Subject: Serving robot for our restaurants

Hello,

We run and supply mid-size restaurants, and our waiting staff walk too far with full hands. We need an indoor wheeled robot with three trays that carries dishes from the kitchen to the tables and back. Staff load it, pick a table on a screen, and it finds its own way on a stored map. We expect to take 1,000 a year.

Each tray carries 10 kg, takes a 330 mm round platter and has 200 mm clear above it. Guests must reach the dishes from both sides and from behind. The robot may be 500 mm wide, 600 mm long and 1,300 mm high, and weigh up to 42 kg empty, so that two people can lift it.

It drives at 1.2 m/s on the level and must stop from that within 0.7 m on a dry floor. It climbs 5 degree ramps fully loaded, crosses 8 mm door sills while moving, and stays upright when tilted 10 degrees. It must notice table legs, bags and downward steps ahead. Staff need a control that stops it at once. With a flat battery it must still hold on the ramp, yet staff must be able to release it and push it by hand. Floors are mopped and drinks get spilled.

One charge lasts nine hours. The robot backs onto our existing dock, which has two sprung contacts 128 and 152 mm above the floor, positive on top, and may stand 25 mm off to either side. The screen unit must mount on a VESA 75 pattern, so that we can exchange it.

We can pay about 3,500 euros each, tooling included. Processes and suppliers are up to you.

Regards,
Operations purchasing

The designer's answer:

## What 30 kg of dishes asks of the wheels

I budget 35 kg empty and size the drive for 37 kg, so 67 kg gross.

- Ramp: 67 × (9.81 × sin 5° + 0.5 m/s²) = 91 N, plus 2% rolling drag (13 N), is 52 N a driven wheel.
- Holding on the ramp: 67 × 9.81 × sin 5° / 2 = 29 N a wheel.
- Stopping at 1.4 m/s²: 67 × 1.4 / 2 = 47 N a wheel, over 1.2² / 2.8 = 0.51 m.

The motors can supply this. Grip is harder: the tyres must get heavier as the trays fill.

## Layout

| Choice | Alternative | Why it loses |
|---|---|---|
| One column at the front, trays cantilevered behind | Posts at both sides | They block the sides from which guests reach |
| Rockers that share load between a front caster and a driven wheel | Driven wheels pressed down by springs alone | At friction 0.5 the ramp needs 104 N a tyre. Springs giving that all the time leave an empty robot only about 155 N on four casters |
| Direct-drive hub motors | Gearmotors inboard of the wheels | A 120 mm gearmotor reaches to 33 mm from the centre line, where the motor driver lies. Wheel, bearings and encoder are also bought separately, against the price |
| Aluminium chassis plates | Steel plates of equal thickness | About 9 kg more, which breaks the 42 kg limit |

The battery lies low at the back, against the weight of the column.

## Keeping the tyres on the floor

Each rocker pivots 78 mm ahead of the axle. Its trailing front caster touches the floor 65 mm ahead of the pivot, so the tyre takes 65/143 = 45% of the pivot load. I estimate 60 N on each tyre empty and 110 N loaded. Two 50 mm casters carry the rear.

With a tyre on an 8 mm sill, the rocker tilts 3.2° and the frame 0.8° the other way: 4.0° in all. Rubber stops allow 5° each way. A coil spring lifts each rocker's tail with about 25 N (1.75 N/mm × 14 mm), which keeps the empty robot seated on its casters.

The arm is 30 × 20 mm steel bar on two polymer bushes and a 10 mm shoulder screw. The wheel overhangs it by 55 mm: 110 N × 55 mm = 6.1 N m. Counting only a 14 mm circle inside the axle's flats, that is 22 MPa.

## Drive and brakes

The ramp needs 52 N × 0.085 m = 4.4 N m; each motor is rated at 5 N m, with 13 N m peak. At 810°/s the 170 mm tyre runs at 1.2 m/s.

A spring-applied 4 N m brake on each motor covers the 2.4 N m needed to stand on the ramp without power. A RUN-OFF-PUSH switch feeds only the brakes at PUSH, so staff can wheel the robot. They need some charge left for that; a fully flat pack keeps the brakes shut.

The stop button on the front of the head makes the controller brake. After 1.3 s a separate timer cuts the drives and closes the brakes. A normal stop takes 0.86 s, so it ends first.

## Carrying trays from one side

The trays are 282 mm apart. The bracket is 70 mm deep at its root and leaves 209 mm clear. With trays 307 mm apart the head would leave only 163 mm over the front edge of the top one. That tray now lies 50 mm lower and has 163 + 50 − 5 = 208 mm there, the 5 mm being for the bracket behind the head.

Two loaded shelves weigh about 24 kg, or 235 N, acting 209 mm behind the column's axis: 49 N m. The four M6 screws under the column are only 21 mm apart front to back, so each front one pulls about 0.7 kN as the column tips on its rear edge. They hold by 17 mm in the extrusion's screw ports: on half of π × 6 × 17 mm² that is about 4 MPa of shear, against some 150 MPa for 6063-T6.

Just behind the column the foot is 78 mm wide net of its cable slot. There 235 N × 189 mm on 78 × 8²/6 mm³ gives 53 MPa, well inside S355.

## Materials and processes at 1,000 a year

| Pieces | Material | Process and what it asks |
|---|---|---|
| Bottom plate, deck, upper plate | Aluminium 5052-H32; 6, 3, 5 mm | Laser, drill, tap; all flat |
| Posts, guide rods | Steel 11SMnPb30 | Turned, zinc plated |
| Rocker arms; axle clamps | S235; aluminium 6061-T6 | Sawn bar, milled |
| Pivot clevises | S235, 4 mm | Laser, bend |
| Column | Aluminium 6063-T6 | Extruded with its screw ports, sawn, milled |
| Column foot | S355, 8 mm | Laser, drill |
| Tray and head brackets | S355, 3 mm | Laser, bend at 6 mm inside radius |
| Trays | Aluminium 5052-H32, 2.5 mm | Laser, bend, powder coat; lips on straight edges only |
| Battery cradle and lid; nut plate in the head | Steel DC01, 2 mm | Laser, bend; the nut plate stays flat |
| Skirts, slot liner, trim, base top, wheel arches | ABS | Moulded, with draft |
| Head shell, bezel | PC-ABS | Moulded |
| Column seal | Silicone | Moulded |
| Windows | Acrylic | Laser |

The price decides the trays: 3,000 a year from folded sheet need no large mould. The curved covers do justify moulds. The skirt draws in above and below its upright band, so it is split into a front and a rear half that can leave their moulds.

## Seeing ahead

A lidar looks out of a slot under the column, with 220° of view past the swept-back waist. One depth camera sits behind the front skirt; another looks 35° down from the column. Two infrared sensors watch for steps, but only 71 mm ahead of where the front casters touch the floor. At full speed the column's camera must see a step first. Near mapped steps the controller holds the robot to 0.2 m/s: even on a wet floor it then stops in 0.2² / (2 × 0.9) = 0.02 m, which leaves 0.05 m to react in. Nothing looks backward, so the robot reverses by odometry. The rear skirt needs distance sensors that stop it for people but let it reach the dock; their number, places and wiring are to be worked out.

Also bought are the hub motors, casters, 25.6 V 20 Ah battery, motor driver, computers and 10.1 inch touch display.

## Cables and water

Motor leads leave on top of the brake housings and are tied under the deck, with slack for the rockers. The other leads from below pass the deck through grommets; those for the head and the column's cameras climb inside the column. Moulded arches cover the tyres, and the silicone band seals the column where it passes the base top.

## Assembly and service

Posts, driver and guide rods go on the bottom plate first, then the complete drive modules, casters and arches. Deck, slot liner, battery and skirts follow, then upper plate, column, boards, base top, trays and cameras. The head goes on open; its leads are plugged in from the front and the screen closes it.

With the bottom tray off, the base top slides up the column and bares both boards. Four screws let the battery down with the robot raised.

## Check against the brief

| Target | Verdict |
|---|---|
| 500 × 600 × 1,300 mm | Met: 454 × 510 × 1,149; about 570 long with a 30 Ah pack |
| 42 kg empty | Met as drawn, by estimate: volumes and listed weights add up to about 37 kg, above the 35 kg budgeted. Not shown with the new parts: a 30 Ah pack makes it 39.3 kg, which leaves 2.7 kg for the longer base, ballast and the others, still to be weighed. If they take more, other pieces must get lighter |
| 10 kg a tray | To be tested; the column's foot and screws hold by calculation |
| 330 mm platter, 200 mm clear | Platter met: 366 mm flat, though on the bottom tray four screw heads stand 2.2 mm up at the platter's rim. Clearance met: 209 mm on the lower two trays, and 208 mm at the front edge of the top one, under the head's bracket |
| Reach from sides and behind | Met: the only upright, the column, ends 1 mm ahead of the trays |
| 1.2 m/s | Met: 14.1 rad/s × 0.085 m = 1.2 m/s |
| 5° ramp, loaded | Torque met, even at 42 kg empty: (98 + 14) / 2 = 56 N a wheel is 4.8 N m, against 5 rated and 13 peak. Grip to be tested, needs friction 0.47, or 56 / 110 = 0.51 at 42 kg; missed on a wet ramp, see below |
| Hold on ramp without power | Brake torque met: 4 against 2.4 N m, or 2.6 N m at 42 kg empty. Grip not shown: it needs friction 31 / 110 = 0.28, too close to a wet floor's 0.3 |
| Release and push by hand | Missed with a fully flat pack; met while some charge remains. Each brake needs a hand release within staff's reach; its lever and the way to it are to be worked out |
| Stop in 0.7 m, dry | To be tested: 0.51 m at friction about 0.5 |
| 8 mm sill | To be tested while moving |
| 10° tilt | To be tested: the loaded centre of mass, about 392 mm up, shifts 69 mm |
| Notice obstacles and steps | To be tested |
| Pick a table, find the way | Screen, lidar and computers are in the model; the software is to be written and tried |
| Stop control | Button fitted on the front of the head; the stop itself to be tested |
| Nine hours | Missed once the pack ages: a new one drained to the end gives 512 Wh / 56 W = 9.1 h, an aged one falls short. A 30 Ah pack worn to 80% gives 768 × 0.8 / 56 = 11.0 h, for 2.3 kg. It is about 90 mm longer and only 30 mm is free before the motor driver, so the base must grow by some 60 mm |
| Dock | Contacts met: 100 mm strips at 128 and 152 mm, positive on top; 25 mm off to a side leaves 50 − 25 = 25 mm of strip. Backing in by odometry to be tested. The dock's voltage and current must be asked of you: the pack charges at up to 8 × 3.65 = 29.2 V |
| VESA 75 | Pattern met: four M4 screws, 75 × 75 mm. The bracket lies behind the head and has plain holes, so it also takes a screen with threads of its own. This head's nuts sit on a plate inside it |
| Mopping and spills | To be tested |
| 3,500 euros | Not costed; hub motors and folded trays serve it. The whole robot, tooling included, must be costed before release |

These weak spots stay open:

- A forward push of roughly 22 N at the head starts to rock the empty robot on its pivots. A stop button behind the head would be pressed that way too, so it sits on the front, where a press leans on the rear casters. Ballast low at the rear must steady the robot against other pushes, though a kilogram adds only about 9.81 × 0.3 m / 1 m = 3 N; its mass is to be worked out against 42 kg and ramp grip.
- At friction 0.3 it can brake at no more than 0.3 × 220 / 67 = 1.0 m/s², so a wet stop takes over 0.7 m. A wet-floor setting holds it to 1.0 m/s: at 42 kg empty it brakes at 0.3 × 220 / 72 = 0.9 m/s² and stops in 1.0² / (2 × 0.9) = 0.56 m.
- Ramps are driven at 0.4 m/s, because the tyres grip less when braking downhill. On a wet ramp they give only 0.3 × 220 = 66 N. At 42 kg empty the slope pulls with 62 N and a steady climb takes 76 N, so it barely stops and can't climb. More load on the tyres or a grippier tread must be worked out.
- From standstill against a square 8 mm sill the front casters ask for a friction of roughly 0.8 at the tyres, so it may not get over without a run-up. Backing off for one has to be programmed, and needs the rear sensors.

The model that follows does not yet have the 30 Ah pack with its longer base, the brakes' hand releases, the rear distance sensors, the ballast or the better grip for wet ramps. Next:

1. Draw and weigh the new parts and cost the whole robot; its release waits for both.
2. Program the three speed limits, for mapped steps, wet floors and ramps, and try them before guests are near.

design.py (build123d, millimetres) builds the pieces and their assembly, and ends with product, the parts list, where each made piece names the folder of its shop programs. Its other words: bodies: what moves as one, the first standing still; joins: how the copies of a body hold; joints: a tree, each at 0 in the pose drawn; stops: copies that meet at the end of a range; rolls: how it runs on the floor; springs: their two ends; cables: drawn only; order: each copy with the way it comes from, and how far; show: about six seconds of the product at work; along: threaded on before the wire is fixed; carries: the load of its use; yearly: how many are made in a year; spec: the ratings, loads, sizes and flows of such a product; drives: what moves each axis; tools: tool points with their payload. Part 1 of 3:

FILE: design.py
"""Three-tray restaurant serving robot: two braked hub motors on rockers and four casters under a moulded base, a front column, a touchscreen head."""

import math
from functools import cache

from build123d import *


CUT, KEEP = Mode.SUBTRACT, Mode.INTERSECT
SIDES = (1, -1)  # the robot faces -y, so +x is its left
CLEAR = {3: 3.4, 4: 4.5, 5: 5.5, 6: 6.6, 8: 9, 10: 10.5}
PITCH = {3: 0.5, 4: 0.7, 5: 0.8, 6: 1, 8: 1.25, 10: 1.5}
CLINCH_HOLE = {4: 5.4, 5: 6.4, 6: 8.7}
STANDOFF_D, WASHER_T, NUT_T = 4.2, 0.8, 3.2  # M3 standoff, M4 washer and nut
LOCK_WASHER = {3: (3.2, 5.5, 0.45), 4: (4.3, 7, 0.5), 5: (5.3, 9, 0.6), 6: (6.4, 10, 0.7), 8: (8.4, 13, 0.8)}  # bore, outside, thickness; each hides under its screw's head
SLEEVE_D, SLEEVE_HOLE, SLEEVE_L = 5.78, 5.7, 2.5  # M4 compression limiter as fitted, as long as the plastic is thick: the screw tightens on steel
STRONG_BEND_R = 6  # inside radius of the bends in 3 mm S355


def pair(x, y):
    return [(x, y), (-x, y)]


def four(x, y, cx=0, cy=0):
    return [(cx + i * x, cy + j * y) for j in (-1, 1) for i in SIDES]


def sin(angle):
    return math.sin(math.radians(angle))


def cos(angle):
    return math.cos(math.radians(angle))


def tan(angle):
    return math.tan(math.radians(angle))


# Base in plan
BASE_X, BASE_Y = 227, 244  # half width, half depth
SIDE_R, CORNER_R = 700, 140
WALL, DRAFT = 3, 2

# Skirt
SKIRT_LOW, SKIRT_HIGH = 110, 178  # the upright band
TUCK_R, TUCK_ANGLE, HEEL_R, SHOULDER_R, CURL_ANGLE, LIP_INSET = 880, 5, 10, 6, 75, 7
LIP_Z = SKIRT_HIGH + SHOULDER_R * sin(CURL_ANGLE) + (LIP_INSET - SHOULDER_R * (1 - cos(CURL_ANGLE))) / tan(CURL_ANGLE)
SEAM = 0.2  # half the gap between the halves
BROW_X, BROW_Y, BROW_Z = 88, -222, 192
FACET_TILT, FACET_Y, FACET_Z = 15, -238, 172
FACET = Plane((0, FACET_Y, FACET_Z), x_dir=(1, 0, 0), z_dir=(0, -cos(FACET_TILT), sin(FACET_TILT)))
FACET_LOW, FACET_HIGH, FACET_BEVEL = (46, -17), (64, 24), 2.4  # corners of its floor; run of its cheeks for each mm of depth
WINDOW_W, WINDOW_H, PANE_T = 72, 20, 1.5
LUG_T, LUG_W, LUG_NOSE, LUG_EDGE, LUG_DRAFT = 2.6, 18, 9, 6, 0.55
LUGS = pair(35, 225) + pair(189, 130)
STRAP_W, STRAP_H, STRAP_T, STRAP_Z = 32, 60, 3, 140
STRAP_HOLES, SEAM_SINK = four(9, 20), 6.8
PAD_Y, PAD_W, PAD_H, PAD_Z = 245, 116, 76, 128  # charging panel
STRIP_L, STRIP_W, STRIP_T, STRIP_ZS, STRIP_STUD_X = 100, 12, 1.5, (128, 152), 35
TERMINAL_L, BARREL_Z = 20, 2.4  # M4 ring terminal
SWITCH_AT, SWITCH_HOLE, BLADE_XS, BLADE_L = (110, 140), (19.2, 12.9), (-7, 0, 7), 17.1  # cut-out of a 21 x 15 rocker switch
WELL_Y, WELL_SIZE = 222, (30, 24)  # the switch is sunk beside the charging panel, out of reach of a wall or dock

# Lidar slot and base top
LINER_T, LINER_INSET, LINER_LIP_Z, FLOOR_Z, WAIST_Z = 2.5, 10.5, 181, 188.5, 228
WAIST_INSET, WAIST_Y, WAIST_X, WAIST_SWEEP = 38, -129, 95, 20
LINER_SCREWS = four(158, 178)
VENT_W, VENT_PITCH, VENT_COUNT, VENT_Z = 4, 10, 13, 208
TRIM_SECTION = [(2.5, 185), (2.6, 186.2), (8.5, 191.5), (14.4, 191.5), (14.5, FLOOR_Z), (10, FLOOR_Z), (6.5, 185)]
TOP_LOW, TOP_Z, TOP_R = 231, 252, 7
TOP_GATE, TOP_WELL_D, TOP_WELL_DEPTH, GATE_WELL_DRAFT = (0, 0), 12, 1, 30  # the sprue's scar lies in a well, clear of the bottom tray
RIB_T, RIB_XS, RIB_YS = 1.8, (112, 178), (20, 175)
SEAL_T, SEAL_STRETCH, SEAL_GAP = 1.5, 0.1, 1.2  # the band that keeps spills out between column and base top

# Chassis
PLATE_Z, PLATE_T, PLATE_INSET = 68, 6, 12
PLATE_TOP = PLATE_Z + PLATE_T
DECK_Z, DECK_T, DECK_INSET, DECK_FRONT = 172, 3, 14, -208
DECK_TOP = DECK_Z + DECK_T
UPPER_Z, UPPER_T, UPPER_INSET = TOP_LOW, 5, 6
UPPER_TOP = UPPER_Z + UPPER_T
POST_D, POST_TAP = 16, 23
FRONT_POSTS, REAR_POSTS = pair(80, -114), pair(135, 110)
ROD_D, ROD_TAP = 10, 12
DECK_POSTS = four(160, 125)
GROMMETS, GROMMET_HOLE = [*pair(88, 165), (52, -58), (-22, -100)], 26
SERVICE_OPENING = [(-149, -85), (-42, -85), (-42, 6), (84, 6), (84, 130), (72, 130), (72, 166), (-72, 166), (-72, 130), (-84, 130), (-84, 6), (-149, 6)]  # over both boards
RISER_Y, RISER_W, RISER_L = -76, 26, 44  # where the harness passes the upper plate

# Drive wheels and suspension. Each arm is a rocker: a front caster ahead of its pivot, a hub motor behind it
WHEEL_D, TYRE_W, WHEEL_X, RIM_D, HUB_W = 170, 46, 178, 140, 50
AXLE_Z, AXLE_D, AXLE_FLATS = WHEEL_D / 2, 17, 14
BRAKE_D, BRAKE_ZS, OUTLET_H = 70, (29, 51), 38
WHEEL_BAY_X, WHEEL_BAY_L, BRAKE_BAY_X, CLAMP_BAY_X, DECK_BAY_X = 148, WHEEL_D + 14, 122, 88, 147
ARM_X, ARM_W, ARM_H, ARM_NOSE, ARM_TAIL = 108, 30, 20, 100, 145
AXLE_L = WHEEL_X - ARM_X + ARM_W / 2
PIVOT_Y, PIVOT_Z, PIVOT_D, BUSH_D, BUSH_L, BUSH_FLANGE = -78, AXLE_Z + AXLE_FLATS / 2 + ARM_H / 2, 10, 12, 10, 1
ARM_LOW, ARM_TOP, ROCK = PIVOT_Z - ARM_H / 2, PIVOT_Z + ARM_H / 2, 5  # it rocks so many degrees each way
CLAMP_L, CLAMP_H, CLAMP_GAP, AXLE_SLOT = 50, 30, 0.5, AXLE_D + 0.05
BORE_CHAMFER, SLOT_CHAMFER = 0.4, 0.5
CLAMP_HOLES, CLAMP_DOWELS = four(8, 17), [(0, -19), (0, 19)]
CLEVIS_T, CLEVIS_L, CLEVIS_R, SIDE_PLAY = 4, 56, 12, 0.6
CLEVIS_GAP = ARM_W + 2 * BUSH_FLANGE + SIDE_PLAY
SHOULDER_L, PIVOT_WASHER_T = 45, 2  # clevis and washers are 0.4 shorter than the shoulder, so the nut seats on it and leaves the cheeks alone
CLEVIS_HOLES, CLEVIS_DOWELS = [(0, -10), (0, 10)], [(0, -22), (0, 22)]
DOWEL_D, DOWEL_L, DOWEL_HOLE, DOWEL_SLIP = 5, 12, 4.97, 5.1  # the m6 dowels are 0.04 tight in one piece and slide into the other
SPRING_Y, SPRING_D, SPRING_WIRE, SPRING_COILS, SPRING_FREE = 50, 23, 1.8, 5.5, 46
SEAT_Y, SEAT_D, SEAT_DEPTH, ROD_HOLE = SPRING_Y - PIVOT_Y + 0.5, 26, 14, 13  # the hole lies midway in the rod's travel through the arm
SPRING_TOP, ROD_TOP = ARM_LOW + SEAT_DEPTH, 130
BUFFER_D, BUMP_L, DROOP_L = 17, 6, 20
FRONT_CASTERS, FRONT_CASTER_D, FRONT_STEM_L = pair(ARM_X, -163), 65, 35
CASTER_HOLE, CASTER_LEAD = 90, 3  # the fork turns in the bottom plate; the wheel swings forward as it rises
REAR_CASTERS, CASTER_D, STEM_L, CASTER_W, TRAIL = pair(116, 168), 50, 20, 22, 20
ARCH_W, ARCH_H, ARCH_R, ARCH_T, ARCH_EAR = 62, 108, 88, 2, 2.5
ARCH_HOLES, ARCH_SLOT = [(0, -102), (0, 102)], (76, 56)

# Battery and electronics in the base. The battery lies at the back, against the weight of the column
BATTERY_W, BATTERY_L, BATTERY_H, BATTERY_Y, BATTERY_Z = 124, 180, 128, 115, 33
BATTERY_PLUG, DATA_RISE = (-BATTERY_W / 2 - 10, 192, 130), 16
BOX_T, BOX_PLAY, BOX_FLANGE_X, LID_L = 2, 1, 88, 130
TIE_X, TIE_Y, TIE_RISE = 68, -26, 6.5  # where each motor lead is tied under the deck; it flexes between there and the motor
FOAM_T, FOAM_FITTED, FOAM_R = 5, 3.5, 6
CRADLE_HOLES, LID_HOLES = four(78, 55), four(78, 35)
DRIVER_Y, DRIVER_SIZE, DRIVER_HOLES = -56, (150, 97, 31), four(70, 30)
LIDAR_Y, LIDAR_D, LIDAR_H, LIDAR_HOLES = -170, 76, 41, four(20, 20)
CAMERA_SIZE, CAMERA_BACK, CAMERA_HOLES = (80, 20, 18), 22, pair(22.5, 0)
MOUNT_T, MOUNT_W, MOUNT_KNEE, MOUNT_TOE, MOUNT_HOLES = 2, 60, -18, -192, pair(16, -203)
CLIFF_SENSORS, CLIFF_HOLES, CLIFF_EYE, CLIFF_H, CLIFF_FLANGE = pair(64, -214), pair(12, 0), 10, 14, 2
BOARD_T, STANDOFF_L = 1.6, 12
BOARD_Z = DECK_Z + STANDOFF_L
COMPUTER_AT, COMPUTER_SIZE, COMPUTER_HOLES = (-95, -42), (100, 80), four(45, 35)
SINK_X, SINK_H, FAN_SIZE, FAN_T, FAN_HOLES = -12, 16, 40, 10, four(16, 16)
POWER_AT, POWER_SIZE, FUSE_PEG = (0, 70), (160, 120), (-43.25, 27.6)
POWER_HOLES = four(75, 55) + [(-24, 55), (24, 55), (0, -55)]
REAR_PLUGS = {"battery": -48, "drive": 0, "can": 35, "charge": 50, "switch": 64.4}  # x of each socket along the power board's edges
FRONT_PLUGS = {"computer": -26, "serial": -12, "stop": 14, "head": 26, "right brake": 35.5, "left brake": 44.5, "right cliff": 54, "left cliff": 63.5}
GAUGE_PLUG = 32  # y of the socket for the battery's data lead, on the board's -x edge

# Column
COLUMN_W, COLUMN_D, COLUMN_R, COLUMN_Y = 94, 40, 5, -216
COLUMN_FRONT, COLUMN_REAR = COLUMN_Y - COLUMN_D / 2, COLUMN_Y + COLUMN_D / 2
COLUMN_WALL, REAR_WALL, LAND_T, LAND_X, PORT_BLOCK = 2.5, 4, 8, 17, (33, 5)
PORTS, PORT_D, PORT_SLIT, PORT_TAP = four(38.5, 10.5), 5, 2.5, 22
FOOT_T, FOOT_SLOT, SINK_D = 8, (-228, -54), 13.6
FOOT_OUTLINE = [(52, -237), (52, -190), (94, -126), (94, -100), (42, -86), (42, -22)]
FOOT_TAIL, DOWELS = pair(26, -38), pair(52, -98)
COLUMN_Z = UPPER_TOP + FOOT_T
BOW_Z, BOW_R, KNOT = 898, 3, (9, 6.5)
BOW_WING = [(9, -4), (31, -17), (31, 17), (9, 4)]
EYE_Z, EYE_D, EYE_T = 933, 14, 2
NOTCH_Z, NOTCH_D = 971, 20  # the dark recess under the head
PANE_W, PANE_ZS = 65, (880, 970)
HATCH_OPENING, HATCH_R, HATCH_SIZE, HATCH_T, HATCH_Z = (63, 66), 3.5, (86, 72), 1.5, 921
HATCH_HOLES = four(38.5, 26)
HATCH_Y = COLUMN_REAR + HATCH_T
STEREO_SIZE, STEREO_HOLES, STEREO_Z, STEREO_TILT = (60, 16, 11), pair(26, 0), 910, 35  # it looks down through the bow tie
STEREO_POST, STEREO_BAR, STEREO_TAP = 22, (8, 20), 8
STEREO = Plane((0, COLUMN_REAR - STEREO_POST, STEREO_Z), x_dir=(1, 0, 0), z_dir=(0, -cos(STEREO_TILT), -sin(STEREO_TILT)))
LENS_D, LENS_L, LENS_XS, LENS_HOLE = 6, 2.5, (-19, 0, 19), 12  # two lenses and a projector
EYE_BOARD, EYE_HOLES, EYE_POST = 32, [(12.5, 12.5), (-12.5, -12.5)], 20

# Trays
TRAY_W, TRAY_D, TRAY_R, TRAY_T, LIP_H, TRAY_Y = 400, 376, 75, 2.5, 16, -7
TRAY_PITCH = 282
SHELF_ZS = (TOP_Z + TRAY_PITCH, TOP_Z + 2 * TRAY_PITCH)
TRAY_SCREWS = four(84, 145, 0, TRAY_Y)
BRACKET_W, BRACKET_L, BRACKET_T, BRACKET_ROOT, BRACKET_TIP = 88, 280, 3, 70, 22
SCREW_X, BRACKET_DROPS = 28, (18, 58)
BRACKET_HOLES = [spot for drop in BRACKET_DROPS for spot in pair(SCREW_X, -drop)]
TRAY_STUDS = four(24, 108, 0, COLUMN_REAR + 148)

# Head: x across, y up the screen, z out of it
HEAD_W, HEAD_H, HEAD_R, HEAD_TILT = 252, 200, 16, 34
HEAD = Plane((0, -208, 1062.5), x_dir=(1, 0, 0), z_dir=(0, -cos(HEAD_TILT), sin(HEAD_TILT)))
HEAD_T, HEAD_WALL, HEAD_EDGE = 28, 2.5, 6
HEAD_FLOOR = HEAD_WALL - HEAD_T
SCREEN_W, SCREEN_H, SCREEN_Y = 218, 144, -13
KEY_X, KEY_W, KEY_H = 102, 14, 16  # the bezel's black keys in the lower rim
LCD_SIZE, CUP_Z = (229, 152, 6), -12.5
TAPE_T, TAPE_R, TAPE_PLAY = 0.5, 2, 0.5  # foam tape in a rebate of the bezel, which lets plastic and glass grow apart
TAPE_OPENING = (SCREEN_W + 2 * TAPE_PLAY, SCREEN_H + 2 * TAPE_PLAY)
HEAD_GATE = (39, -56)  # the sprue's stub hides in the column's hollow, between two screw ports
DISPLAY_SCREWS, BEZEL_SCREWS = four(100, 53, 0, 3), pair(70, 80)
VESA = four(37.5, 37.5, 0, 32.5)  # VESA 75
NECK_T, NECK_W, NECK_X, NECK_LOW, NECK_ZS, NECK_OPENING = 3, 65, 24, 970, (979, 997), (-83, -29)
NUT_PLATE_T = 2
STOP_AT, STOP_HOLE = (44, 79), 16.2  # cut-out of a 16 mm stop button, in the bezel above the screen
CARD_SIZE, CARD_AT, CARD_Z, CARD_HOLES = (56, 85), pair(80, 3), -20.5, four(24.5, 39)
HEAD_PLUGS, SPEAKER_PLUGS = {"supply": -8, "five": 4, "audio": 16}, {"left": -2, "right": -13}  # along the head board's inner and lower edges
SPEAKERS, SPEAKER_SIZE = pair(76, -72), (34, 22, 8)
ANTENNA_Y = 80


# ---------------------------------------------------------------- features that many pieces share

def rods(d, z0, z1, places=((0, 0),), mode=Mode.ADD, plane=Plane.XY, taper=0):
    """Round pins, bosses or holes from z0 to z1 over a plane."""
    with BuildSketch(plane.offset(z0)) as circles:
        with Locations(*places):
            Circle(d / 2)
    extrude(circles.sketch, abs(z1 - z0), dir=plane.z_dir * math.copysign(1, z1 - z0), taper=taper, mode=mode)


def pads(w, h, z0, z1, places=((0, 0),), r=0, mode=Mode.ADD, plane=Plane.XY, taper=0):
    """Rectangular pads or pockets from z0 to z1 over a plane, with corners r."""
    with BuildSketch(plane.offset(z0)) as shapes:
        with Locations(*places):
            if 2 * r == min(w, h):
                SlotOverall(max(w, h), min(w, h), rotation=0 if w > h else 90)
            elif r:
                RectangleRounded(w, h, r)
            else:
                Rectangle(w, h)
    extrude(shapes.sketch, abs(z1 - z0), dir=plane.z_dir * math.copysign(1, z1 - z0), taper=taper, mode=mode)


def polygon(points, plane=Plane.XY, r=0):
    with BuildSketch(plane) as shape:
        with BuildLine():
            Polyline(*points, close=True)
        make_face()
        if r:
            fillet(shape.vertices(), r)
    return shape.sketch


def symmetric(points):
    return [*points, *((-x, y) for x, y in reversed(points))]


def turned(points, mode=Mode.ADD):
    """A half section (radius, z) revolved about z."""
    revolve(polygon(points, Plane.XZ), Axis.Z, mode=mode)


def folded(points, t, plane, r=None):
    """Section of bent sheet t thick along its middle line; the inside radius is t unless given."""
    with BuildSketch(plane) as section:
        with BuildLine():
            FilletPolyline(*points, radius=(r or t) + t / 2)
        trace(line_width=t)
    return section.sketch


def thread(d, start, end, male=False, pitch=None):
    return {"male": male, "d": d, "pitch": pitch or PITCH[d], "from": list(start), "to": list(end)}


def plan_line(inset=0):
    """The base's outline: four bowed sides and four corner arcs, all tangent."""
    side, front = Vector(BASE_X - SIDE_R, 0), Vector(0, BASE_Y - SIDE_R)
    span = front - side
    corner = (side + front) / 2 + Vector(-span.Y, span.X).normalized() * math.sqrt((SIDE_R - CORNER_R) ** 2 - span.length ** 2 / 4)
    a, b = (corner + (corner - centre).normalized() * (CORNER_R - inset) for centre in (side, front))
    ends = [(a.X, -a.Y), (a.X, a.Y), (b.X, b.Y), (-b.X, b.Y), (-a.X, a.Y), (-a.X, -a.Y), (-b.X, -b.Y), (b.X, -b.Y)]
    with BuildLine() as line:
        for k in range(8):
            RadiusArc(ends[k], ends[(k + 1) % 8], inset - (CORNER_R if k % 2 else SIDE_R))
    return line.wire()


def plan(inset=0, z=0):
    with BuildSketch(Plane.XY.offset(z)) as outline:
        make_face(plan_line(inset).edges())
    return outline.sketch


def round_the_base(section):
    """A section (inset, z) carried round the base's outline."""
    with BuildPart() as ring:
        for arc in plan_line().edges():
            inward = (arc.arc_center - arc @ 0).normalized()
            across = Plane(arc @ 0, x_dir=inward, z_dir=inward.cross(Vector(0, 0, 1)))
            way = (arc @ 0 - arc.arc_center).cross(arc % 0).normalized()
            revolve(across * section, Axis(arc.arc_center, way), math.degrees(arc.length / arc.radius))
    return ring.part


# ---------------------------------------------------------------- skirt

def skirt_line(depth=0):
    """The skirt's wall in section (inset, z), from lip to heel, at a depth under its skin."""
    with BuildLine() as line:
        band = Line((depth, SKIRT_HIGH), (depth, SKIRT_LOW))
        shoulder = JernArc(band @ 0, (0, 1), SHOULDER_R - depth, -CURL_ANGLE, mode=Mode.PRIVATE)
        add(shoulder if depth < WALL else Polyline(*shoulder.positions((0, 0.5, 1)), mode=Mode.PRIVATE))
        Line(shoulder @ 1, (LIP_INSET + depth * cos(CURL_ANGLE), LIP_Z - depth * sin(CURL_ANGLE)))
        tuck = JernArc(band @ 1, (0, -1), TUCK_R - depth, TUCK_ANGLE)
        JernArc(tuck @ 1, tuck % 1, HEEL_R - depth, CURL_ANGLE - TUCK_ANGLE)
    return line.line


@cache
def skirt_wall():
    with BuildSketch() as section:
        with BuildLine():
            skin, inside = skirt_line(), skirt_line(WALL)
            add([skin, inside])
            for end in (0, -1):
                Line(skin.vertices().sort_by(Axis.Y)[end], inside.vertices().sort_by(Axis.Y)[end])
        make_face()
    return round_the_base(section.sketch)


def skirt_half(way):
    """One half of the wall (way -1 the front, 1 the rear) with the slotted lugs that lie under the bottom plate."""
    with BuildPart() as lugs:
        for x, y in LUGS:
            nose = Plane((x, way * (y - LUG_NOSE), PLATE_Z - LUG_T / 2), x_dir=(1, 0, 0), z_dir=(0, way, 0))
            pads(LUG_W, LUG_T - 2 * (LUG_NOSE + 2) * tan(LUG_DRAFT), 0, 90, plane=nose, taper=-LUG_DRAFT)
            rods(CLEAR[4], PLATE_Z - 2 * LUG_T, PLATE_Z + 1, [(x, way * y)], CUT)
            mouth = [(x + dx, way * (y - dy)) for dx, dy in symmetric([(CLEAR[4] / 2 - 0.05, 0), (CLEAR[4] / 2 + 0.5, LUG_NOSE)])]
            extrude(polygon(mouth, Plane.XY.offset(PLATE_Z)), 2 * LUG_T, both=True, mode=CUT)
        extrude(plan(WALL), PLATE_TOP, mode=KEEP)
    with BuildPart() as half:
        add(skirt_wall())
        split(bisect_by=Plane((0, way * SEAM, 0), z_dir=(0, way, 0)))
        add(lugs.part)
    return half.part


def facet_scoop(depth=0):
    """The recess round the depth camera's window, sunk further by depth."""
    def floor(out):
        grow = depth * math.hypot(1, FACET_BEVEL) + out * FACET_BEVEL
        corners = [(FACET_LOW[0] + grow, FACET_LOW[1] - depth * math.sqrt(2) - out), (FACET_HIGH[0] + grow, FACET_HIGH[1])]
        return polygon(symmetric(corners), FACET.offset(out))
    with BuildPart() as scoop:
        loft([floor(-depth), floor(14)])
    return scoop.part


def brow(depth=0):
    """The white rise that breaks the trim above the window, or its inside at a depth."""
    def across(y, shrink):
        corners = [(BROW_X - depth - shrink, FACET_Z - 30), (BROW_X - depth - shrink, LIP_Z - depth / 2), (BROW_X - depth - shrink - 6, BROW_Z - depth - shrink)]
        return polygon(symmetric(corners), Plane.XZ.offset(-y))
    with BuildPart() as rise:
        loft([across(BROW_Y, 0), across(-BASE_Y - 2, 2.5)])
        extrude(plan(0.3 + depth), BROW_Z + 1, mode=KEEP)
    return rise.part


def window_seat():
    """The rebate for the pane and the aperture behind it, both flared to leave the mould."""
    with BuildPart() as seat:
        pads(WINDOW_W + 2.8, WINDOW_H + 2.8, 2, -PANE_T, r=(WINDOW_H + 2.8) / 2, plane=FACET, taper=FACET_TILT + 4)
        pads(WINDOW_W - 4, WINDOW_H - 4, -PANE_T, -WALL - 0.3, r=(WINDOW_H - 4) / 2, plane=FACET, taper=FACET_TILT + 4)
    return seat.part


@cache
def front_skirt_moulding():
    with BuildPart() as hollow:
        add(brow(WALL))
        pads(2 * BROW_X, 60, FACET_Z - 31, SKIRT_HIGH - 1, [(0, BROW_Y)], mode=CUT)
    with BuildPart() as nose:
        add(brow())
        with BuildPart(mode=Mode.PRIVATE) as room:
            extrude(plan(WALL / 2), SKIRT_HIGH + 2)
            extrude(plan(LIP_INSET - 1), LIP_Z)
            add(hollow.part)
            add(facet_scoop(WALL), mode=CUT)
        add(room.part, mode=CUT)
    with BuildPart() as skirt:
        add(skirt_half(-1))
        add(hollow.part, mode=CUT)
        add(nose.part)
        add(facet_scoop(), mode=CUT)
        add(window_seat(), mode=CUT)
    return skirt.part


def charging_panel(depth=0):
    """The flat panel that stands out of the rear skirt, or its inside at a depth."""
    with BuildPart() as panel:
        with BuildSketch(Plane.XZ.offset(depth - PAD_Y)) as face:
            with Locations((0, PAD_Z)):
                RectangleRounded(PAD_W - depth, PAD_H - depth, 8 - depth / 2)
        with BuildSketch(Plane.XZ.offset(depth - PAD_Y + 7)) as root:
            with Locations((0, PAD_Z)):
                RectangleRounded(PAD_W - depth + 14, PAD_H - depth + 14, 15 - depth / 2)
        loft()
    return panel.part


def switch_well(depth=0):
    """The well in which the power switch lies, or its back at a depth."""
    with BuildPart() as well:
        pads(*(size + 2 * depth for size in WELL_SIZE), depth - WELL_Y, -PAD_Y, [SWITCH_AT], r=3 + depth, plane=Plane.XZ, taper=-DRAFT)
    return well.part


@cache
def rear_skirt_moulding():
    with BuildPart() as panel:
        add(charging_panel())
        extrude(plan(2), LIP_Z, mode=CUT)
    with BuildPart() as cup:
        add(switch_well(WALL))
        extrude(plan(2), LIP_Z, mode=KEEP)
    with BuildPart() as skirt:
        add(skirt_half(1))
        add([panel.part, cup.part])
        add([charging_panel(WALL), switch_well()], mode=CUT)
        rods(CLEAR[4], -PAD_Y, WALL - PAD_Y, [spot for z in STRIP_ZS for spot in pair(STRIP_STUD_X, z)], CUT, Plane.XZ)
        pads(*SWITCH_HOLE, -WELL_Y, WALL - WELL_Y, [SWITCH_AT], mode=CUT, plane=Plane.XZ)
    return skirt.part


def outward(s, x, y, z, way=1):
    """At x on side s, with the piece's +z pointing away from the robot's centre line, or toward it."""
    return Location(Plane((s * x, y, z), x_dir=(0, s * way, 0), z_dir=(s * way, 0, 0)))


def bowed(y, depth=0):
    """How far out the skirt's side is at y."""
    return BASE_X - SIDE_R + math.sqrt((SIDE_R - depth) ** 2 - y * y)


SEAM_X = bowed(STRAP_HOLES[0][0])


def seam_holes(way):
    return [(y, STRAP_Z + z) for y, z in STRAP_HOLES if y * way > 0]


def seam_screws(way, sunk=0):
    return [outward(s, SEAM_X - sunk, y, z) for s in SIDES for y, z in seam_holes(way)]


def seam_countersink():
    with BuildPart() as hole:
        turned([(0, 1), (SEAM_SINK / 2 + 1, 1), (CLEAR[3] / 2, (CLEAR[3] - SEAM_SINK) / 2), (CLEAR[3] / 2, -2 * WALL), (0, -2 * WALL)])
    return hole.part


def make_front_skirt():
    with BuildPart() as skirt:
        add(front_skirt_moulding())
        add([place * seam_countersink() for place in seam_screws(-1)], mode=CUT)
    return skirt.part


def make_rear_skirt():
    with BuildPart() as skirt:
        add(rear_skirt_moulding())
        add([place * seam_countersink() for place in seam_screws(1)], mode=CUT)
    return skirt.part


def make_seam_strap():
    with BuildPart() as strap:
        pads(STRAP_W, STRAP_H, 0, STRAP_T, r=4)
        rods(3, 0, STRAP_T, STRAP_HOLES, CUT)
    return strap.part


def make_depth_window():
    with BuildPart() as pane:
        pads(WINDOW_W, WINDOW_H, 0, PANE_T, r=WINDOW_H / 2)
    return pane.part


def make_ring_terminal():
    with BuildPart() as terminal:
        rods(8, 0, WASHER_T)
        pads(12, 4, 0, WASHER_T, [(6, 0)])
        rods(4.6, 9, TERMINAL_L, [(0, BARREL_Z)], plane=Plane.YZ)
        rods(2.6, 12, TERMINAL_L, [(0, BARREL_Z)], CUT, Plane.YZ)
        rods(4.3, 0, WASHER_T, mode=CUT)
    return terminal.part


def make_charging_strip():
    with BuildPart() as strip:
        pads(STRIP_L, STRIP_W, 0, STRIP_T, r=STRIP_W / 2)
        rods(4, 0, STRIP_T, pair(STRIP_STUD_X, 0), CUT)
    return strip.part


# ---------------------------------------------------------------- lidar slot and base top

def waist(depth=0):
    """The black waist behind the lidar, swept back to leave it 220 degrees of view; or its inside at a depth."""
    low = FLOOR_Z - LINER_T - 1 if depth else FLOOR_Z - 1
    with BuildSketch(Plane.XY.offset(low)) as outline:
        make_face(plan_line(WAIST_INSET).edges())
        add(polygon(symmetric([(WAIST_X, WAIST_Y), (BASE_X, WAIST_Y + (BASE_X - WAIST_X) * tan(WAIST_SWEEP)), (BASE_X, BASE_Y)])), mode=KEEP)
        fillet(outline.vertices().filter_by(lambda v: v.Y < WAIST_Y + 1 or -110 < v.Y < -85 and abs(v.X) > 150), 20)
        if depth:
            offset(amount=-depth)
    with BuildPart() as body:
        extrude(outline.sketch, WAIST_Z - depth - low, dir=(0, 0, 1), taper=DRAFT)
        fillet(body.edges().group_by(Axis.Z)[-1], 4 - depth)
    return body.part


@cache
def liner_form():
    with BuildPart() as form:
        extrude(plan(LINER_INSET, LINER_LIP_Z), FLOOR_Z - LINER_LIP_Z, taper=DRAFT)
        add(waist())
    return form.part


def liner_wells():
    with BuildPart() as wells:
        rods(9.6, FLOOR_Z, DECK_TOP + LINER_T, LINER_SCREWS, taper=1)
        rods(SLEEVE_HOLE, DECK_TOP, DECK_TOP + LINER_T, LINER_SCREWS)
    return wells.part


def liner_vents():
    with BuildPart() as vents:
        spots = [((k - (VENT_COUNT - 1) / 2) * VENT_PITCH, BASE_Y - WAIST_INSET - 2) for k in range(VENT_COUNT)]
        pads(VENT_W + 1, 22, WAIST_Z, VENT_Z, spots, taper=1)
        add(waist(LINER_T), mode=CUT)
    return vents.part


def brow_gap():
    with BuildPart() as gap:
        pads(2 * BROW_X + 1.6, 40, BROW_Z + 1, LINER_LIP_Z - 1, [(0, BROW_Y - 19.3)], taper=1)
    return gap.part


def round_roots(part, z, r):
    """Fillets where walls, ribs and bosses stand on the floor at z, inside its rim."""
    floors = part.faces().filter_by(Plane.XY).filter_by(lambda f: abs(f.center().Z - z) < 1e-4)
    rim = floors.wires().sort_by(lambda w: w.bounding_box().diagonal)[-1]
    fillet([edge for edge in floors.edges() if edge not in rim.edges()], r)


def make_slot_liner():
    with BuildPart() as liner:
        add(liner_form())
        extrude(plan(LINER_INSET + LINER_T, LINER_LIP_Z), FLOOR_Z - LINER_T - LINER_LIP_Z, taper=DRAFT, mode=CUT)
        add(waist(LINER_T), mode=CUT)
        rods(14, FLOOR_Z - LINER_T, DECK_TOP, LINER_SCREWS, taper=1)
        fillet(liner.edges().filter_by_position(Axis.Z, FLOOR_Z - LINER_T - 0.01, FLOOR_Z - LINER_T + 0.01).filter_by(lambda e: e.is_closed), 1)
        add([liner_wells(), liner_vents(), brow_gap()], mode=CUT)
        pads(LIDAR_D + 2, LIDAR_D + 8, FLOOR_Z - LINER_T, FLOOR_Z, [(0, LIDAR_Y - 3)], r=LIDAR_D / 2 + 1, mode=CUT)  # the lidar slides forward and lifts out
        rods(POST_D + 1.5, WAIST_Z - LINER_T - 1.5, WAIST_Z, FRONT_POSTS + REAR_POSTS, CUT)
        pads(72, 76, WAIST_Z - LINER_T, WAIST_Z, [(0, RISER_Y + 12)], r=8, mode=CUT)
        extrude(polygon(SERVICE_OPENING, Plane.XY.offset(WAIST_Z), r=4), LINER_T, dir=(0, 0, -1), mode=CUT)
    return liner.part


def make_slot_trim():
    with BuildPart() as trim:
        add(round_the_base(polygon(TRIM_SECTION)))
        add(brow_gap(), mode=CUT)
    return trim.part


def top_form(depth=0):
    with BuildPart() as form:
        extrude(plan(depth, TOP_LOW), TOP_Z - TOP_LOW - depth, taper=DRAFT)
        fillet(form.edges().group_by(Axis.Z)[-1], TOP_R - depth)
    return form.part


def top_gate_well():
    with BuildPart() as well:
        rods(TOP_WELL_D, TOP_Z, TOP_Z - TOP_WELL_DEPTH, [TOP_GATE], taper=GATE_WELL_DRAFT)
    return well.part


def make_base_top():
    with BuildPart() as top:
        add(top_form())
        add(top_form(WALL), mode=CUT)
        for x, length in zip(RIB_XS, (400, 300)):  # ribs and bosses stand on the upper plate
            pads(RIB_T, length, TOP_Z - WALL, UPPER_TOP, pair(x, 0), taper=0.5)
        for y, length in zip(RIB_YS, (400, 300)):
            pads(length, RIB_T, TOP_Z - WALL, UPPER_TOP, [(0, y)], taper=0.5)
        rods(9, TOP_Z - WALL, UPPER_TOP, TRAY_SCREWS, taper=0.5)
        round_roots(top, TOP_Z - WALL, 0.7)
        rods(TOP_WELL_D + WALL, TOP_Z - WALL, TOP_Z - WALL - TOP_WELL_DEPTH, [TOP_GATE], taper=GATE_WELL_DRAFT)  # keeps the wall's thickness under the well
        add(top_gate_well(), mode=CUT)
        rods(CLEAR[4] + 0.4, UPPER_TOP, TOP_Z, TRAY_SCREWS, CUT, taper=0.6)
        pads(COLUMN_W + 2 * SEAL_GAP, COLUMN_D + 2 * SEAL_GAP, TOP_Z - TOP_R, TOP_Z, [(0, COLUMN_Y)], r=COLUMN_R + SEAL_GAP, mode=CUT, taper=1)
    return top.part


def seal_form():
    out = SEAL_T - SEAL_STRETCH
    with BuildPart() as form:
        pads(COLUMN_W + 2 * out, COLUMN_D + 2 * out, 0, TOP_Z - COLUMN_Z, r=COLUMN_R + out)
        chamfer(form.edges().group_by(Axis.Z)[-1], 0.5)
    return form.part


def make_column_seal():
    """It is stretched over the column and stands on the foot; the base top squeezes it by a fifth."""
    with BuildPart() as seal:
        add(seal_form())
        pads(COLUMN_W - 2 * SEAL_STRETCH, COLUMN_D - 2 * SEAL_STRETCH, 0, TOP_Z - COLUMN_Z, r=COLUMN_R - SEAL_STRETCH, mode=CUT)
    return seal.part


# ---------------------------------------------------------------- chassis

def shifted(places, x=0, y=0):
    return [(px + x, py + y) for px, py in places]


def both_sides(places, x, y=0):
    return [spot for s in SIDES for spot in shifted(places, s * x, y)]


GUIDE_RODS = pair(ARM_X, SPRING_Y)
CLEVIS_SCREWS, PLATE_DOWELS = both_sides(CLEVIS_HOLES, ARM_X, PIVOT_Y), both_sides(CLEVIS_DOWELS, ARM_X, PIVOT_Y)
ARCH_SCREWS, CLIFF_SCREWS = both_sides(ARCH_HOLES, WHEEL_X), both_sides(CLIFF_HOLES, *CLIFF_SENSORS[0])
SKIRT_SCREWS = [(x, way * y) for way in (-1, 1) for x, y in LUGS]
PLATE_TAPS = {3: CLIFF_SCREWS, 4: SKIRT_SCREWS + MOUNT_HOLES + ARCH_SCREWS + shifted(DRIVER_HOLES, y=DRIVER_Y), 5: shifted(CRADLE_HOLES + LID_HOLES, y=BATTERY_Y)}
DECK_STANDOFFS = shifted(POWER_HOLES, *POWER_AT) + shifted(COMPUTER_HOLES, *COMPUTER_AT)


def make_bottom_plate():
    with BuildPart() as plate:
        with BuildSketch() as outline:
            make_face(plan_line(PLATE_INSET).edges())
            for x, length in ((WHEEL_BAY_X, WHEEL_BAY_L), (BRAKE_BAY_X, BRAKE_D + 10), (CLAMP_BAY_X, CLAMP_L + 14)):
                with Locations(*pair(x + 50, 0)):
                    RectangleRounded(100, length, 5, mode=CUT)
            with Locations(*four(LUGS[2][0] - LUG_W / 2 + 37, LUGS[2][1] + LUG_EDGE + 40)):  # relief over the skirt's lugs
                RectangleRounded(80, 80, 3, mode=CUT)
            with Locations((0, BATTERY_Y)):
                RectangleRounded(BATTERY_W + 4, BATTERY_L + 4, 3, mode=CUT)
            with Locations((BATTERY_PLUG[0], BATTERY_PLUG[1])):  # lets the battery's sockets and plugs pass
                RectangleRounded(40, 18, 3, mode=CUT)
        extrude(amount=PLATE_T)
        for size, places in ((10, REAR_CASTERS), (8, FRONT_POSTS + REAR_POSTS), (6, CLEVIS_SCREWS), (5, DECK_POSTS + GUIDE_RODS)):
            rods(CLEAR[size], 0, PLATE_T, places, CUT)
        for size, places in (*PLATE_TAPS.items(), (DOWEL_HOLE, PLATE_DOWELS), (CASTER_HOLE, shifted(FRONT_CASTERS, y=-CASTER_LEAD)), (CLIFF_EYE, CLIFF_SENSORS)):
            rods(size, 0, PLATE_T, places, CUT)
    return plate.part


def make_deck():
    with BuildPart() as deck:
        extrude(plan(DECK_INSET), DECK_T)
        pads(100, 104, 0, DECK_T, pair(DECK_BAY_X + 50, 0), r=8, mode=CUT)
        pads(140, 60, 0, DECK_T, [(0, DECK_FRONT - 30)], r=8, mode=CUT)
        rods(POST_D + 1.5, 0, DECK_T, FRONT_POSTS + REAR_POSTS, CUT)
        rods(GROMMET_HOLE, 0, DECK_T, GROMMETS, CUT)
        rods(CLEAR[5], 0, DECK_T, DECK_POSTS, CUT)
        rods(CLEAR[3], 0, DECK_T, shifted(LIDAR_HOLES, y=LIDAR_Y), CUT)
        rods(CLINCH_HOLE[4], 0, DECK_T, LINER_SCREWS, CUT)
        rods(STANDOFF_D, 0, DECK_T, DECK_STANDOFFS, CUT)
    return deck.part


def make_upper_plate():
    with BuildPart() as plate:
        extrude(plan(UPPER_INSET), UPPER_T)
        extrude(polygon(SERVICE_OPENING, r=4), UPPER_T, dir=(0, 0, 1), mode=CUT)
        pads(RISER_W, RISER_L, 0, UPPER_T, [(0, RISER_Y)], r=8, mode=CUT)
        rods(CLEAR[8], 0, UPPER_T, FRONT_POSTS + REAR_POSTS, CUT)
        rods(CLINCH_HOLE[6], 0, UPPER_T, FOOT_TAIL, CUT)
        rods(DOWEL_HOLE, 0, UPPER_T, DOWELS, CUT)
        rods(4, 0, UPPER_T, TRAY_SCREWS, CUT)
    return plate.part


def post(d, length, size, depth):
    """A round post with a chamfer and a blind thread in each end."""
    core, drilled = (size - PITCH[size]) / 2, depth + 4 * PITCH[size]
    end = [(0, drilled + core * 0.6), (core, drilled), (core, depth), (size / 2, depth), (size / 2, 0), (d / 2 - 0.5, 0), (d / 2, 0.5)]
    with BuildPart() as bar:
        turned(end + [(r, length - z) for r, z in reversed(end)])
    return bar.part


def make_frame_post():
    return post(POST_D, UPPER_Z - PLATE_TOP, 8, POST_TAP)


def make_deck_post():
    return post(ROD_D, DECK_Z - PLATE_TOP, 5, ROD_TAP)


# ---------------------------------------------------------------- suspension

def make_guide_rod():
    return post(ROD_D, ROD_TOP - PLATE_TOP, 5, ROD_TAP)


def make_swing_arm():
    """About its pivot: the front caster's stem passes its nose, the spring stands in the pocket under its tail."""
    seat, low, top = [(0, SEAT_Y)], -ARM_H / 2, ARM_H / 2
    with BuildPart() as arm:
        pads(ARM_W, ARM_NOSE + ARM_TAIL, low, top, [(0, (ARM_TAIL - ARM_NOSE) / 2)])
        rods(BUSH_D, -ARM_W / 2, ARM_W / 2, mode=CUT, plane=Plane.YZ)
        chamfer(arm.edges().filter_by(GeomType.CIRCLE), BORE_CHAMFER)
        rods(CLEAR[10], low, top, [(0, FRONT_CASTERS[0][1] - PIVOT_Y)], CUT)
        rods(6, low, top, shifted(CLAMP_HOLES, y=-PIVOT_Y), CUT)
        rods(DOWEL_HOLE, low, top, shifted(CLAMP_DOWELS, y=-PIVOT_Y), CUT)
        rods(SEAT_D, low, low + SEAT_DEPTH, seat, CUT)
        rods(ROD_HOLE, low, top, seat, CUT)
    return arm.part


def make_axle_clamp():
    """Its slot takes the flats of the hub motor's 17 mm axle; the joint face is z = 0."""
    with BuildPart() as clamp:
        pads(ARM_W, CLAMP_L, -CLAMP_H, 0)
        pads(ARM_W, AXLE_SLOT, CLAMP_GAP - AXLE_FLATS, 0, mode=CUT)
        chamfer(clamp.edges().filter_by(Axis.X).group_by(Axis.Z)[-1].sort_by(Axis.Y)[1:3], SLOT_CHAMFER)
        rods(CLEAR[6], -CLAMP_H, 0, CLAMP_HOLES, CUT)
        rods(DOWEL_SLIP, -CLAMP_H, 0, CLAMP_DOWELS, CUT)
    return clamp.part


def make_pivot_clevis():
    x, height = (CLEVIS_GAP + CLEVIS_T) / 2, PIVOT_Z - PLATE_TOP
    with BuildPart() as clevis:
        extrude(folded([(-x, height + CLEVIS_R), (-x, CLEVIS_T / 2), (x, CLEVIS_T / 2), (x, height + CLEVIS_R)], CLEVIS_T, Plane.XZ), CLEVIS_L / 2, both=True)
        fillet(clevis.edges().filter_by(Axis.X).group_by(Axis.Z)[-1], CLEVIS_R)
        rods(PIVOT_D, -2 * x, 2 * x, [(0, height)], CUT, Plane.YZ)
        rods(CLINCH_HOLE[6], 0, CLEVIS_T, CLEVIS_HOLES, CUT)
        rods(DOWEL_SLIP, 0, CLEVIS_T, CLEVIS_DOWELS, CUT)
    return clevis.part


def tube(bore, d, length):
    with BuildPart() as ring:
        rods(d, 0, length)
        rods(bore, 0, length, mode=CUT)
    return ring.part


def make_suspension_spring():
    return tube(SPRING_D - 2 * SPRING_WIRE, SPRING_D, SPRING_TOP - PLATE_TOP)


def make_pivot_bush():
    with BuildPart() as bush:
        bore, outside = PIVOT_D / 2 + 0.02, BUSH_D / 2 + 0.03  # sold oversize, to be pressed into an H7 seat
        turned([(bore, -BUSH_L + BUSH_FLANGE), (outside, -BUSH_L + BUSH_FLANGE), (outside, 0), (9, 0), (9, BUSH_FLANGE), (bore, BUSH_FLANGE)])
    return bush.part


def make_pivot_screw():
    """ISO 7379 shoulder screw 10 x 45, M8; the shoulder is f9."""
    r, tip = PIVOT_D / 2 - 0.015, -SHOULDER_L - 13
    with BuildPart() as screw:
        turned([(0, 7), (7.5, 7), (8, 6.5), (8, 0), (r, 0), (r, -SHOULDER_L), (4, -SHOULDER_L), (4, tip + 0.6), (3.4, tip), (0, tip)])
        hex_socket(5, 7, 4)
    return screw.part


def arch_form(depth=0):
    """The hood over a drive wheel, standing on z = 0; or its inside at a depth."""
    with BuildPart() as form:
        pads(ARCH_W - 2 * depth, WHEEL_BAY_L + 2 * (ARCH_T - depth), 0, ARCH_H - depth, taper=1)
        fillet(form.edges().filter_by(Axis.X).group_by(Axis.Z)[-1], ARCH_R - depth)
        fillet([edge for edge in form.edges() if edge.center().Z > 1 and abs(edge.center().X) > 1], 4 - depth)
    return form.part


def make_wheel_arch():
    """It keeps what the tyre throws off the electronics. The brake passes the slot in its -x wall."""
    width, height = ARCH_SLOT
    with BuildPart() as arch:
        add(arch_form())
        pads(20, 2 * ARCH_HOLES[1][1] + 16, 0, ARCH_EAR, r=4, taper=1)
        fillet(arch.edges().filter_by(Axis.X).filter_by_position(Axis.Z, ARCH_EAR - 0.01, ARCH_EAR + 0.01).sort_by(Axis.Y)[1:3], 1)
        add(arch_form(ARCH_T), mode=CUT)
        extrude(polygon(symmetric([(width / 2 + 2, -height), (width / 2, height)]), Plane.YZ, r=width / 2 - 2), ARCH_W, dir=(-1, 0, 0), mode=CUT)
        rods(SLEEVE_HOLE, 0, ARCH_EAR, ARCH_HOLES, CUT)
    return arch.part


# ---------------------------------------------------------------- hub motor, about the wheel's middle, z toward the robot's centre line

BEARING_ZS, BEARING_W, BEARING_D = (-21, 14), 10, 35  # 6003-2RS
STATOR_D, STACK, MAGNET_D = 118, 26, 126


def make_motor_axle():
    with BuildPart() as axle:
        rods(AXLE_D, BEARING_ZS[0], AXLE_L)
        pads(AXLE_D, 4, WHEEL_X - ARM_X - ARM_W / 2, AXLE_L, [(0, s * (AXLE_FLATS / 2 + 2)) for s in SIDES], mode=CUT)
        rods(9, 8, BRAKE_ZS[1], mode=CUT)
    return axle.part


def make_motor_stator():
    with BuildPart() as stator:
        turned([(AXLE_D / 2, -11), (11, -11), (14, -2), (36, -2), (36, -STACK / 2), (STATOR_D / 2, -STACK / 2), (STATOR_D / 2, STACK / 2), (36, STACK / 2), (36, 2), (14, 2), (11, 14), (AXLE_D / 2, 14)])
        with BuildSketch(Plane.XY.offset(-STACK / 2)):
            with PolarLocations(STATOR_D / 2 - 7, 27):
                Rectangle(16, 3)
        extrude(amount=STACK, mode=CUT)
    return stator.part


def make_motor_rotor():
    with BuildPart() as rotor:
        turned([(0, -HUB_W / 2), (RIM_D / 2 - 3, -HUB_W / 2), (RIM_D / 2, -TYRE_W / 2), (RIM_D / 2, 21), (MAGNET_D / 2, 21), (MAGNET_D / 2, -20), (24, -20), (22, -11), (BEARING_D / 2, -11),
                (BEARING_D / 2, -21), (14.6, -21), (14.6, -22), (0, -22)])
    return rotor.part


def make_motor_cover():
    with BuildPart() as cover:
        turned([(AXLE_D / 2 + 0.5, 27), (22, 27), (26, HUB_W / 2), (RIM_D / 2 - 3, HUB_W / 2), (RIM_D / 2, TYRE_W / 2), (RIM_D / 2, 21), (24, 21), (22, 14), (BEARING_D / 2, 14),
                (BEARING_D / 2, 24), (14.6, 24), (14.6, 24.5), (AXLE_D / 2 + 0.5, 24.5)])
    return cover.part


def make_motor_brake():
    """Magnet, springs and armature in a housing that is keyed to the axle. The motor's lead leaves by the outlet on top, beside the brake's own."""
    near, far = BRAKE_ZS
    with BuildPart() as brake:
        turned([(15, near), (BRAKE_D / 2, near), (BRAKE_D / 2, far), (AXLE_D / 2, far), (AXLE_D / 2, near + 6), (30, near + 6), (30, near + 2), (15, near + 2)])
        pads(28, 8, far - 15, far - 3, [(0, OUTLET_H - 4)], r=1)
    return brake.part


def make_motor_brake_disc():
    near = BRAKE_ZS[0]
    with BuildPart() as disc:
        turned([(11, near - 2), (14, near - 2), (14, near + 2.2), (29, near + 2.2), (29, near + 5.8), (11, near + 5.8)])
    return disc.part


def make_tyre():
    with BuildPart() as tyre:
        rods(WHEEL_D, -TYRE_W / 2, TYRE_W / 2)
        fillet(tyre.edges().filter_by(GeomType.CIRCLE), 8)
        rods(RIM_D, -TYRE_W / 2, TYRE_W / 2, mode=CUT)
        for z in (-8, 8):
            turned([(WHEEL_D / 2 - 2, z - 1), (WHEEL_D / 2, z - 1.5), (WHEEL_D / 2, z + 1.5), (WHEEL_D / 2 - 2, z + 1)], CUT)
    return tyre.part


# ---------------------------------------------------------------- caster, about its mounting face

def make_caster_stem(length=STEM_L):
    with BuildPart() as stem:
        turned([(0, length), (4.2, length), (5, length - 0.8), (5, 0), (14, 0), (14, -4), (20, -5), (22, -8), (6, -8), (6, -14.2), (14, -14.2), (13, -16.5), (0, -16.5)])
    return stem.part


def make_caster_fork(d=CASTER_D, height=PLATE_Z):
    axle = d / 2 - height
    with BuildPart() as fork:
        rods(46, -14, -8.1)
        cheek = polygon([(-16, -12), (18, -12), (TRAIL + 8, axle - 8), (TRAIL - 6, axle - 8)], Plane.YZ, r=2)
        for s in SIDES:
            extrude(Pos(s * (CASTER_W / 2 + 3.5), 0, 0) * cheek, 2, dir=(-s, 0, 0))
        rods(8, -CASTER_W / 2 - 5, CASTER_W / 2 + 5, [(TRAIL, axle)], plane=Plane.YZ)
        for s in SIDES:
            rods(12, s * (CASTER_W / 2 + 0.1), s * (CASTER_W / 2 + 2), [(TRAIL, axle)], plane=Plane.YZ)
        rods(12.1, -15, -8, mode=CUT)
        rods(28.6, -17, -14, mode=CUT)
    return fork.part


def make_caster_wheel(d=CASTER_D):
    with BuildPart() as wheel:
        rods(d, -CASTER_W / 2, CASTER_W / 2)
        fillet(wheel.edges().filter_by(GeomType.CIRCLE), 4)
        rods(8.1, -CASTER_W / 2, CASTER_W / 2, mode=CUT)
    return wheel.part


# ---------------------------------------------------------------- battery compartment and electronics

def hat(flange_z, crown_z):
    """Section of the battery's cradle or lid: two flanges, two walls and a crown."""
    x = BATTERY_W / 2 + BOX_PLAY + BOX_T / 2
    return folded([(-BOX_FLANGE_X, flange_z), (-x, flange_z), (-x, crown_z), (x, crown_z), (x, flange_z), (BOX_FLANGE_X, flange_z)], BOX_T, Plane.XZ)

def make_battery_cradle():
    floor, end = BATTERY_Z - FOAM_FITTED - BOX_T / 2, BATTERY_L / 2 + BOX_PLAY + BOX_T / 2
    with BuildPart() as cradle:
        extrude(hat(PLATE_Z - BOX_T / 2, floor), end - 1.5 * BOX_T, both=True)
        extrude(folded([(-end, PLATE_Z - 2), (-end, floor), (end, floor), (end, PLATE_Z - 2)], BOX_T, Plane.YZ), BATTERY_W / 2 + BOX_PLAY - BOX_T, both=True)
        rods(CLEAR[5], PLATE_Z - BOX_T, PLATE_Z, CRADLE_HOLES + LID_HOLES, CUT)
    return cradle.part


def make_battery_lid():
    crown = BATTERY_Z + BATTERY_H + FOAM_FITTED + BOX_T / 2
    with BuildPart() as lid:
        extrude(hat(PLATE_TOP + BOX_T / 2, crown), LID_L / 2, both=True)
        rods(CLEAR[5], PLATE_TOP, PLATE_TOP + BOX_T, LID_HOLES + CRADLE_HOLES, CUT)
    return lid.part


def make_battery_pad():
    with BuildPart() as pad:
        pads(BATTERY_W - 20, LID_L - 10, 0, FOAM_T, r=FOAM_R)
    return pad.part


def make_cable_mount():
    with BuildPart() as mount:
        pads(19, 19, 0, 3, r=2)
        rods(9, -1.8, 1.8, [(0, TIE_RISE)], plane=Plane.YZ)
        rods(6.6, -1.8, 1.8, [(0, TIE_RISE)], CUT, Plane.YZ)
    return mount.part


def make_battery():
    with BuildPart() as pack:
        pads(BATTERY_W, BATTERY_L, 0, BATTERY_H, r=6)
        fillet(pack.edges().filter_by(Plane.XY), 3)
        for height, rise in ((20, 0), (8, DATA_RISE)):  # XT60 and data socket
            pads(10, height, -BATTERY_W / 2, BATTERY_PLUG[0], [(BATTERY_PLUG[1] - BATTERY_Y, BATTERY_PLUG[2] + rise - BATTERY_Z)], r=2, plane=Plane.YZ)
    return pack.part


DRIVER_PLUGS = {"supply": (0, 0), "can": (45, 10), "left": (36, TIE_Y - DRIVER_Y), "right": (-36, TIE_Y - DRIVER_Y)}
SOCKET_H = 8


def make_motor_driver():
    width, length, height = DRIVER_SIZE
    with BuildPart() as driver:
        pads(width, length, 0, 2.5, r=3)
        pads(width - 22, length, 2.5, height, r=3)
        pads(3, 30, height - 4, height, [(x, -30) for x in range(-54, 55, 9)], mode=CUT)
        pads(18, 12, height, height + SOCKET_H, list(DRIVER_PLUGS.values()), r=1)
        rods(CLEAR[4], 0, 2.5, DRIVER_HOLES, CUT)
    return driver.part


def make_lidar():
    with BuildPart() as lidar:
        turned([(0, 0), (LIDAR_D / 2, 0), (LIDAR_D / 2, 19), (LIDAR_D / 2 - 2, 21), (LIDAR_D / 2 - 3.5, 21), (LIDAR_D / 2 - 5, LIDAR_H - 2), (LIDAR_D / 2 - 7, LIDAR_H), (0, LIDAR_H)])
        pads(10, 8, 2, 9, [(0, LIDAR_D / 2)])
        rods(3, 0, 7, LIDAR_HOLES, CUT)
    return lidar.part


def make_depth_camera():
    width, height, depth = CAMERA_SIZE
    with BuildPart() as camera:
        pads(width, height, 0, depth, r=8)
        rods(8, depth - 0.6, depth, [(x, 0) for x in (-25, -8, 8, 25)], CUT)
        rods(3, 0, 6, CAMERA_HOLES, CUT)
    return camera.part


def make_cliff_sensor():
    """It looks at the floor through a hole in the bottom plate."""
    with BuildPart() as sensor:
        pads(32, 14, 0, CLIFF_FLANGE, r=3)
        pads(16, 14, CLIFF_FLANGE, CLIFF_H, r=1)
        rods(CLIFF_EYE - 1, 0, -PLATE_T)
        rods(CLEAR[3], 0, CLIFF_FLANGE, CLIFF_HOLES, CUT)
    return sensor.part


def make_camera_bracket():
    lean = FACET.offset(-CAMERA_BACK - MOUNT_T / 2)
    knee, tip = (lean.from_local_coords((0, v, 0)) for v in (MOUNT_KNEE, 9))
    sole = PLATE_TOP + MOUNT_T / 2
    with BuildPart() as bracket:
        extrude(folded([(MOUNT_TOE, sole), (knee.Y, sole), (knee.Y, knee.Z), (tip.Y, tip.Z)], MOUNT_T, Plane.YZ), MOUNT_W / 2, both=True)
        rods(CLEAR[3], -MOUNT_T, MOUNT_T, CAMERA_HOLES, CUT, lean)
        rods(CLEAR[4], PLATE_TOP, PLATE_TOP + MOUNT_T, MOUNT_HOLES, CUT)
    return bracket.part


COMPUTER_PORTS = {"camera": -28, "lidar": -19, "stereo": -8, "network": 4, "serial": 17, "supply": 27}  # y of each socket along its +x edge


def make_navigation_computer():
    with BuildPart() as computer:
        pads(*COMPUTER_SIZE, 0, BOARD_T, r=3)
        pads(58, 46, BOARD_T, SINK_H, [(SINK_X, 0)])
        pads(58, 2.5, 6, SINK_H, [(SINK_X, y) for y in range(-10, 11, 5)], mode=CUT)
        pads(14, 6, BOARD_T, 11, [(COMPUTER_SIZE[0] / 2 - 5, y) for y in COMPUTER_PORTS.values()])
        rods(3.2, 0, BOARD_T, COMPUTER_HOLES, CUT)
        rods(3, SINK_H - 8, SINK_H, shifted(FAN_HOLES, SINK_X), CUT)
    return computer.part


def make_fan():
    with BuildPart() as fan:
        pads(FAN_SIZE, FAN_SIZE, 0, FAN_T, r=3)
        rods(FAN_SIZE - 3, 0, FAN_T, mode=CUT)
        rods(18, 0, FAN_T - 1)
        with BuildSketch():
            with PolarLocations(14, 7):
                Rectangle(11, 2)
        extrude(amount=FAN_T - 3)
        rods(CLEAR[3], 0, FAN_T, FAN_HOLES, CUT)
    return fan.part


def make_power_board():
    with BuildPart() as board:
        pads(*POWER_SIZE, 0, BOARD_T, r=3)
        rods(3.2, 0, BOARD_T, POWER_HOLES, CUT)
        rods(2.4, 0, BOARD_T, [FUSE_PEG], CUT)
    return board.part


def make_grommet():
    r = GROMMET_HOLE / 2
    with BuildPart() as grommet:
        turned([(r - 3, -2), (r + 2, -2), (r + 3, 0), (r, 0), (r, DECK_T), (r + 3, DECK_T), (r + 2, DECK_T + 2), (r - 3, DECK_T + 2)])
    return grommet.part


# ---------------------------------------------------------------- column

def make_column_foot():
    with BuildPart() as foot:
        extrude(polygon(symmetric(FOOT_OUTLINE), r=6), FOOT_T, dir=(0, 0, 1))
        pads(RISER_W, FOOT_SLOT[1] - FOOT_SLOT[0], 0, FOOT_T, [(0, sum(FOOT_SLOT) / 2)], r=6, mode=CUT)
        rods(CLEAR[8], 0, FOOT_T, FRONT_POSTS, CUT)
        rods(CLEAR[6], 0, FOOT_T, FOOT_TAIL, CUT)
        rods(DOWEL_SLIP, 0, FOOT_T, DOWELS, CUT)
        with Locations(*(Location((x, COLUMN_Y + y, 0), (180, 0, 0)) for x, y in PORTS)):
            CounterSinkHole(CLEAR[6] / 2, SINK_D / 2, FOOT_T, 90)
    return foot.part
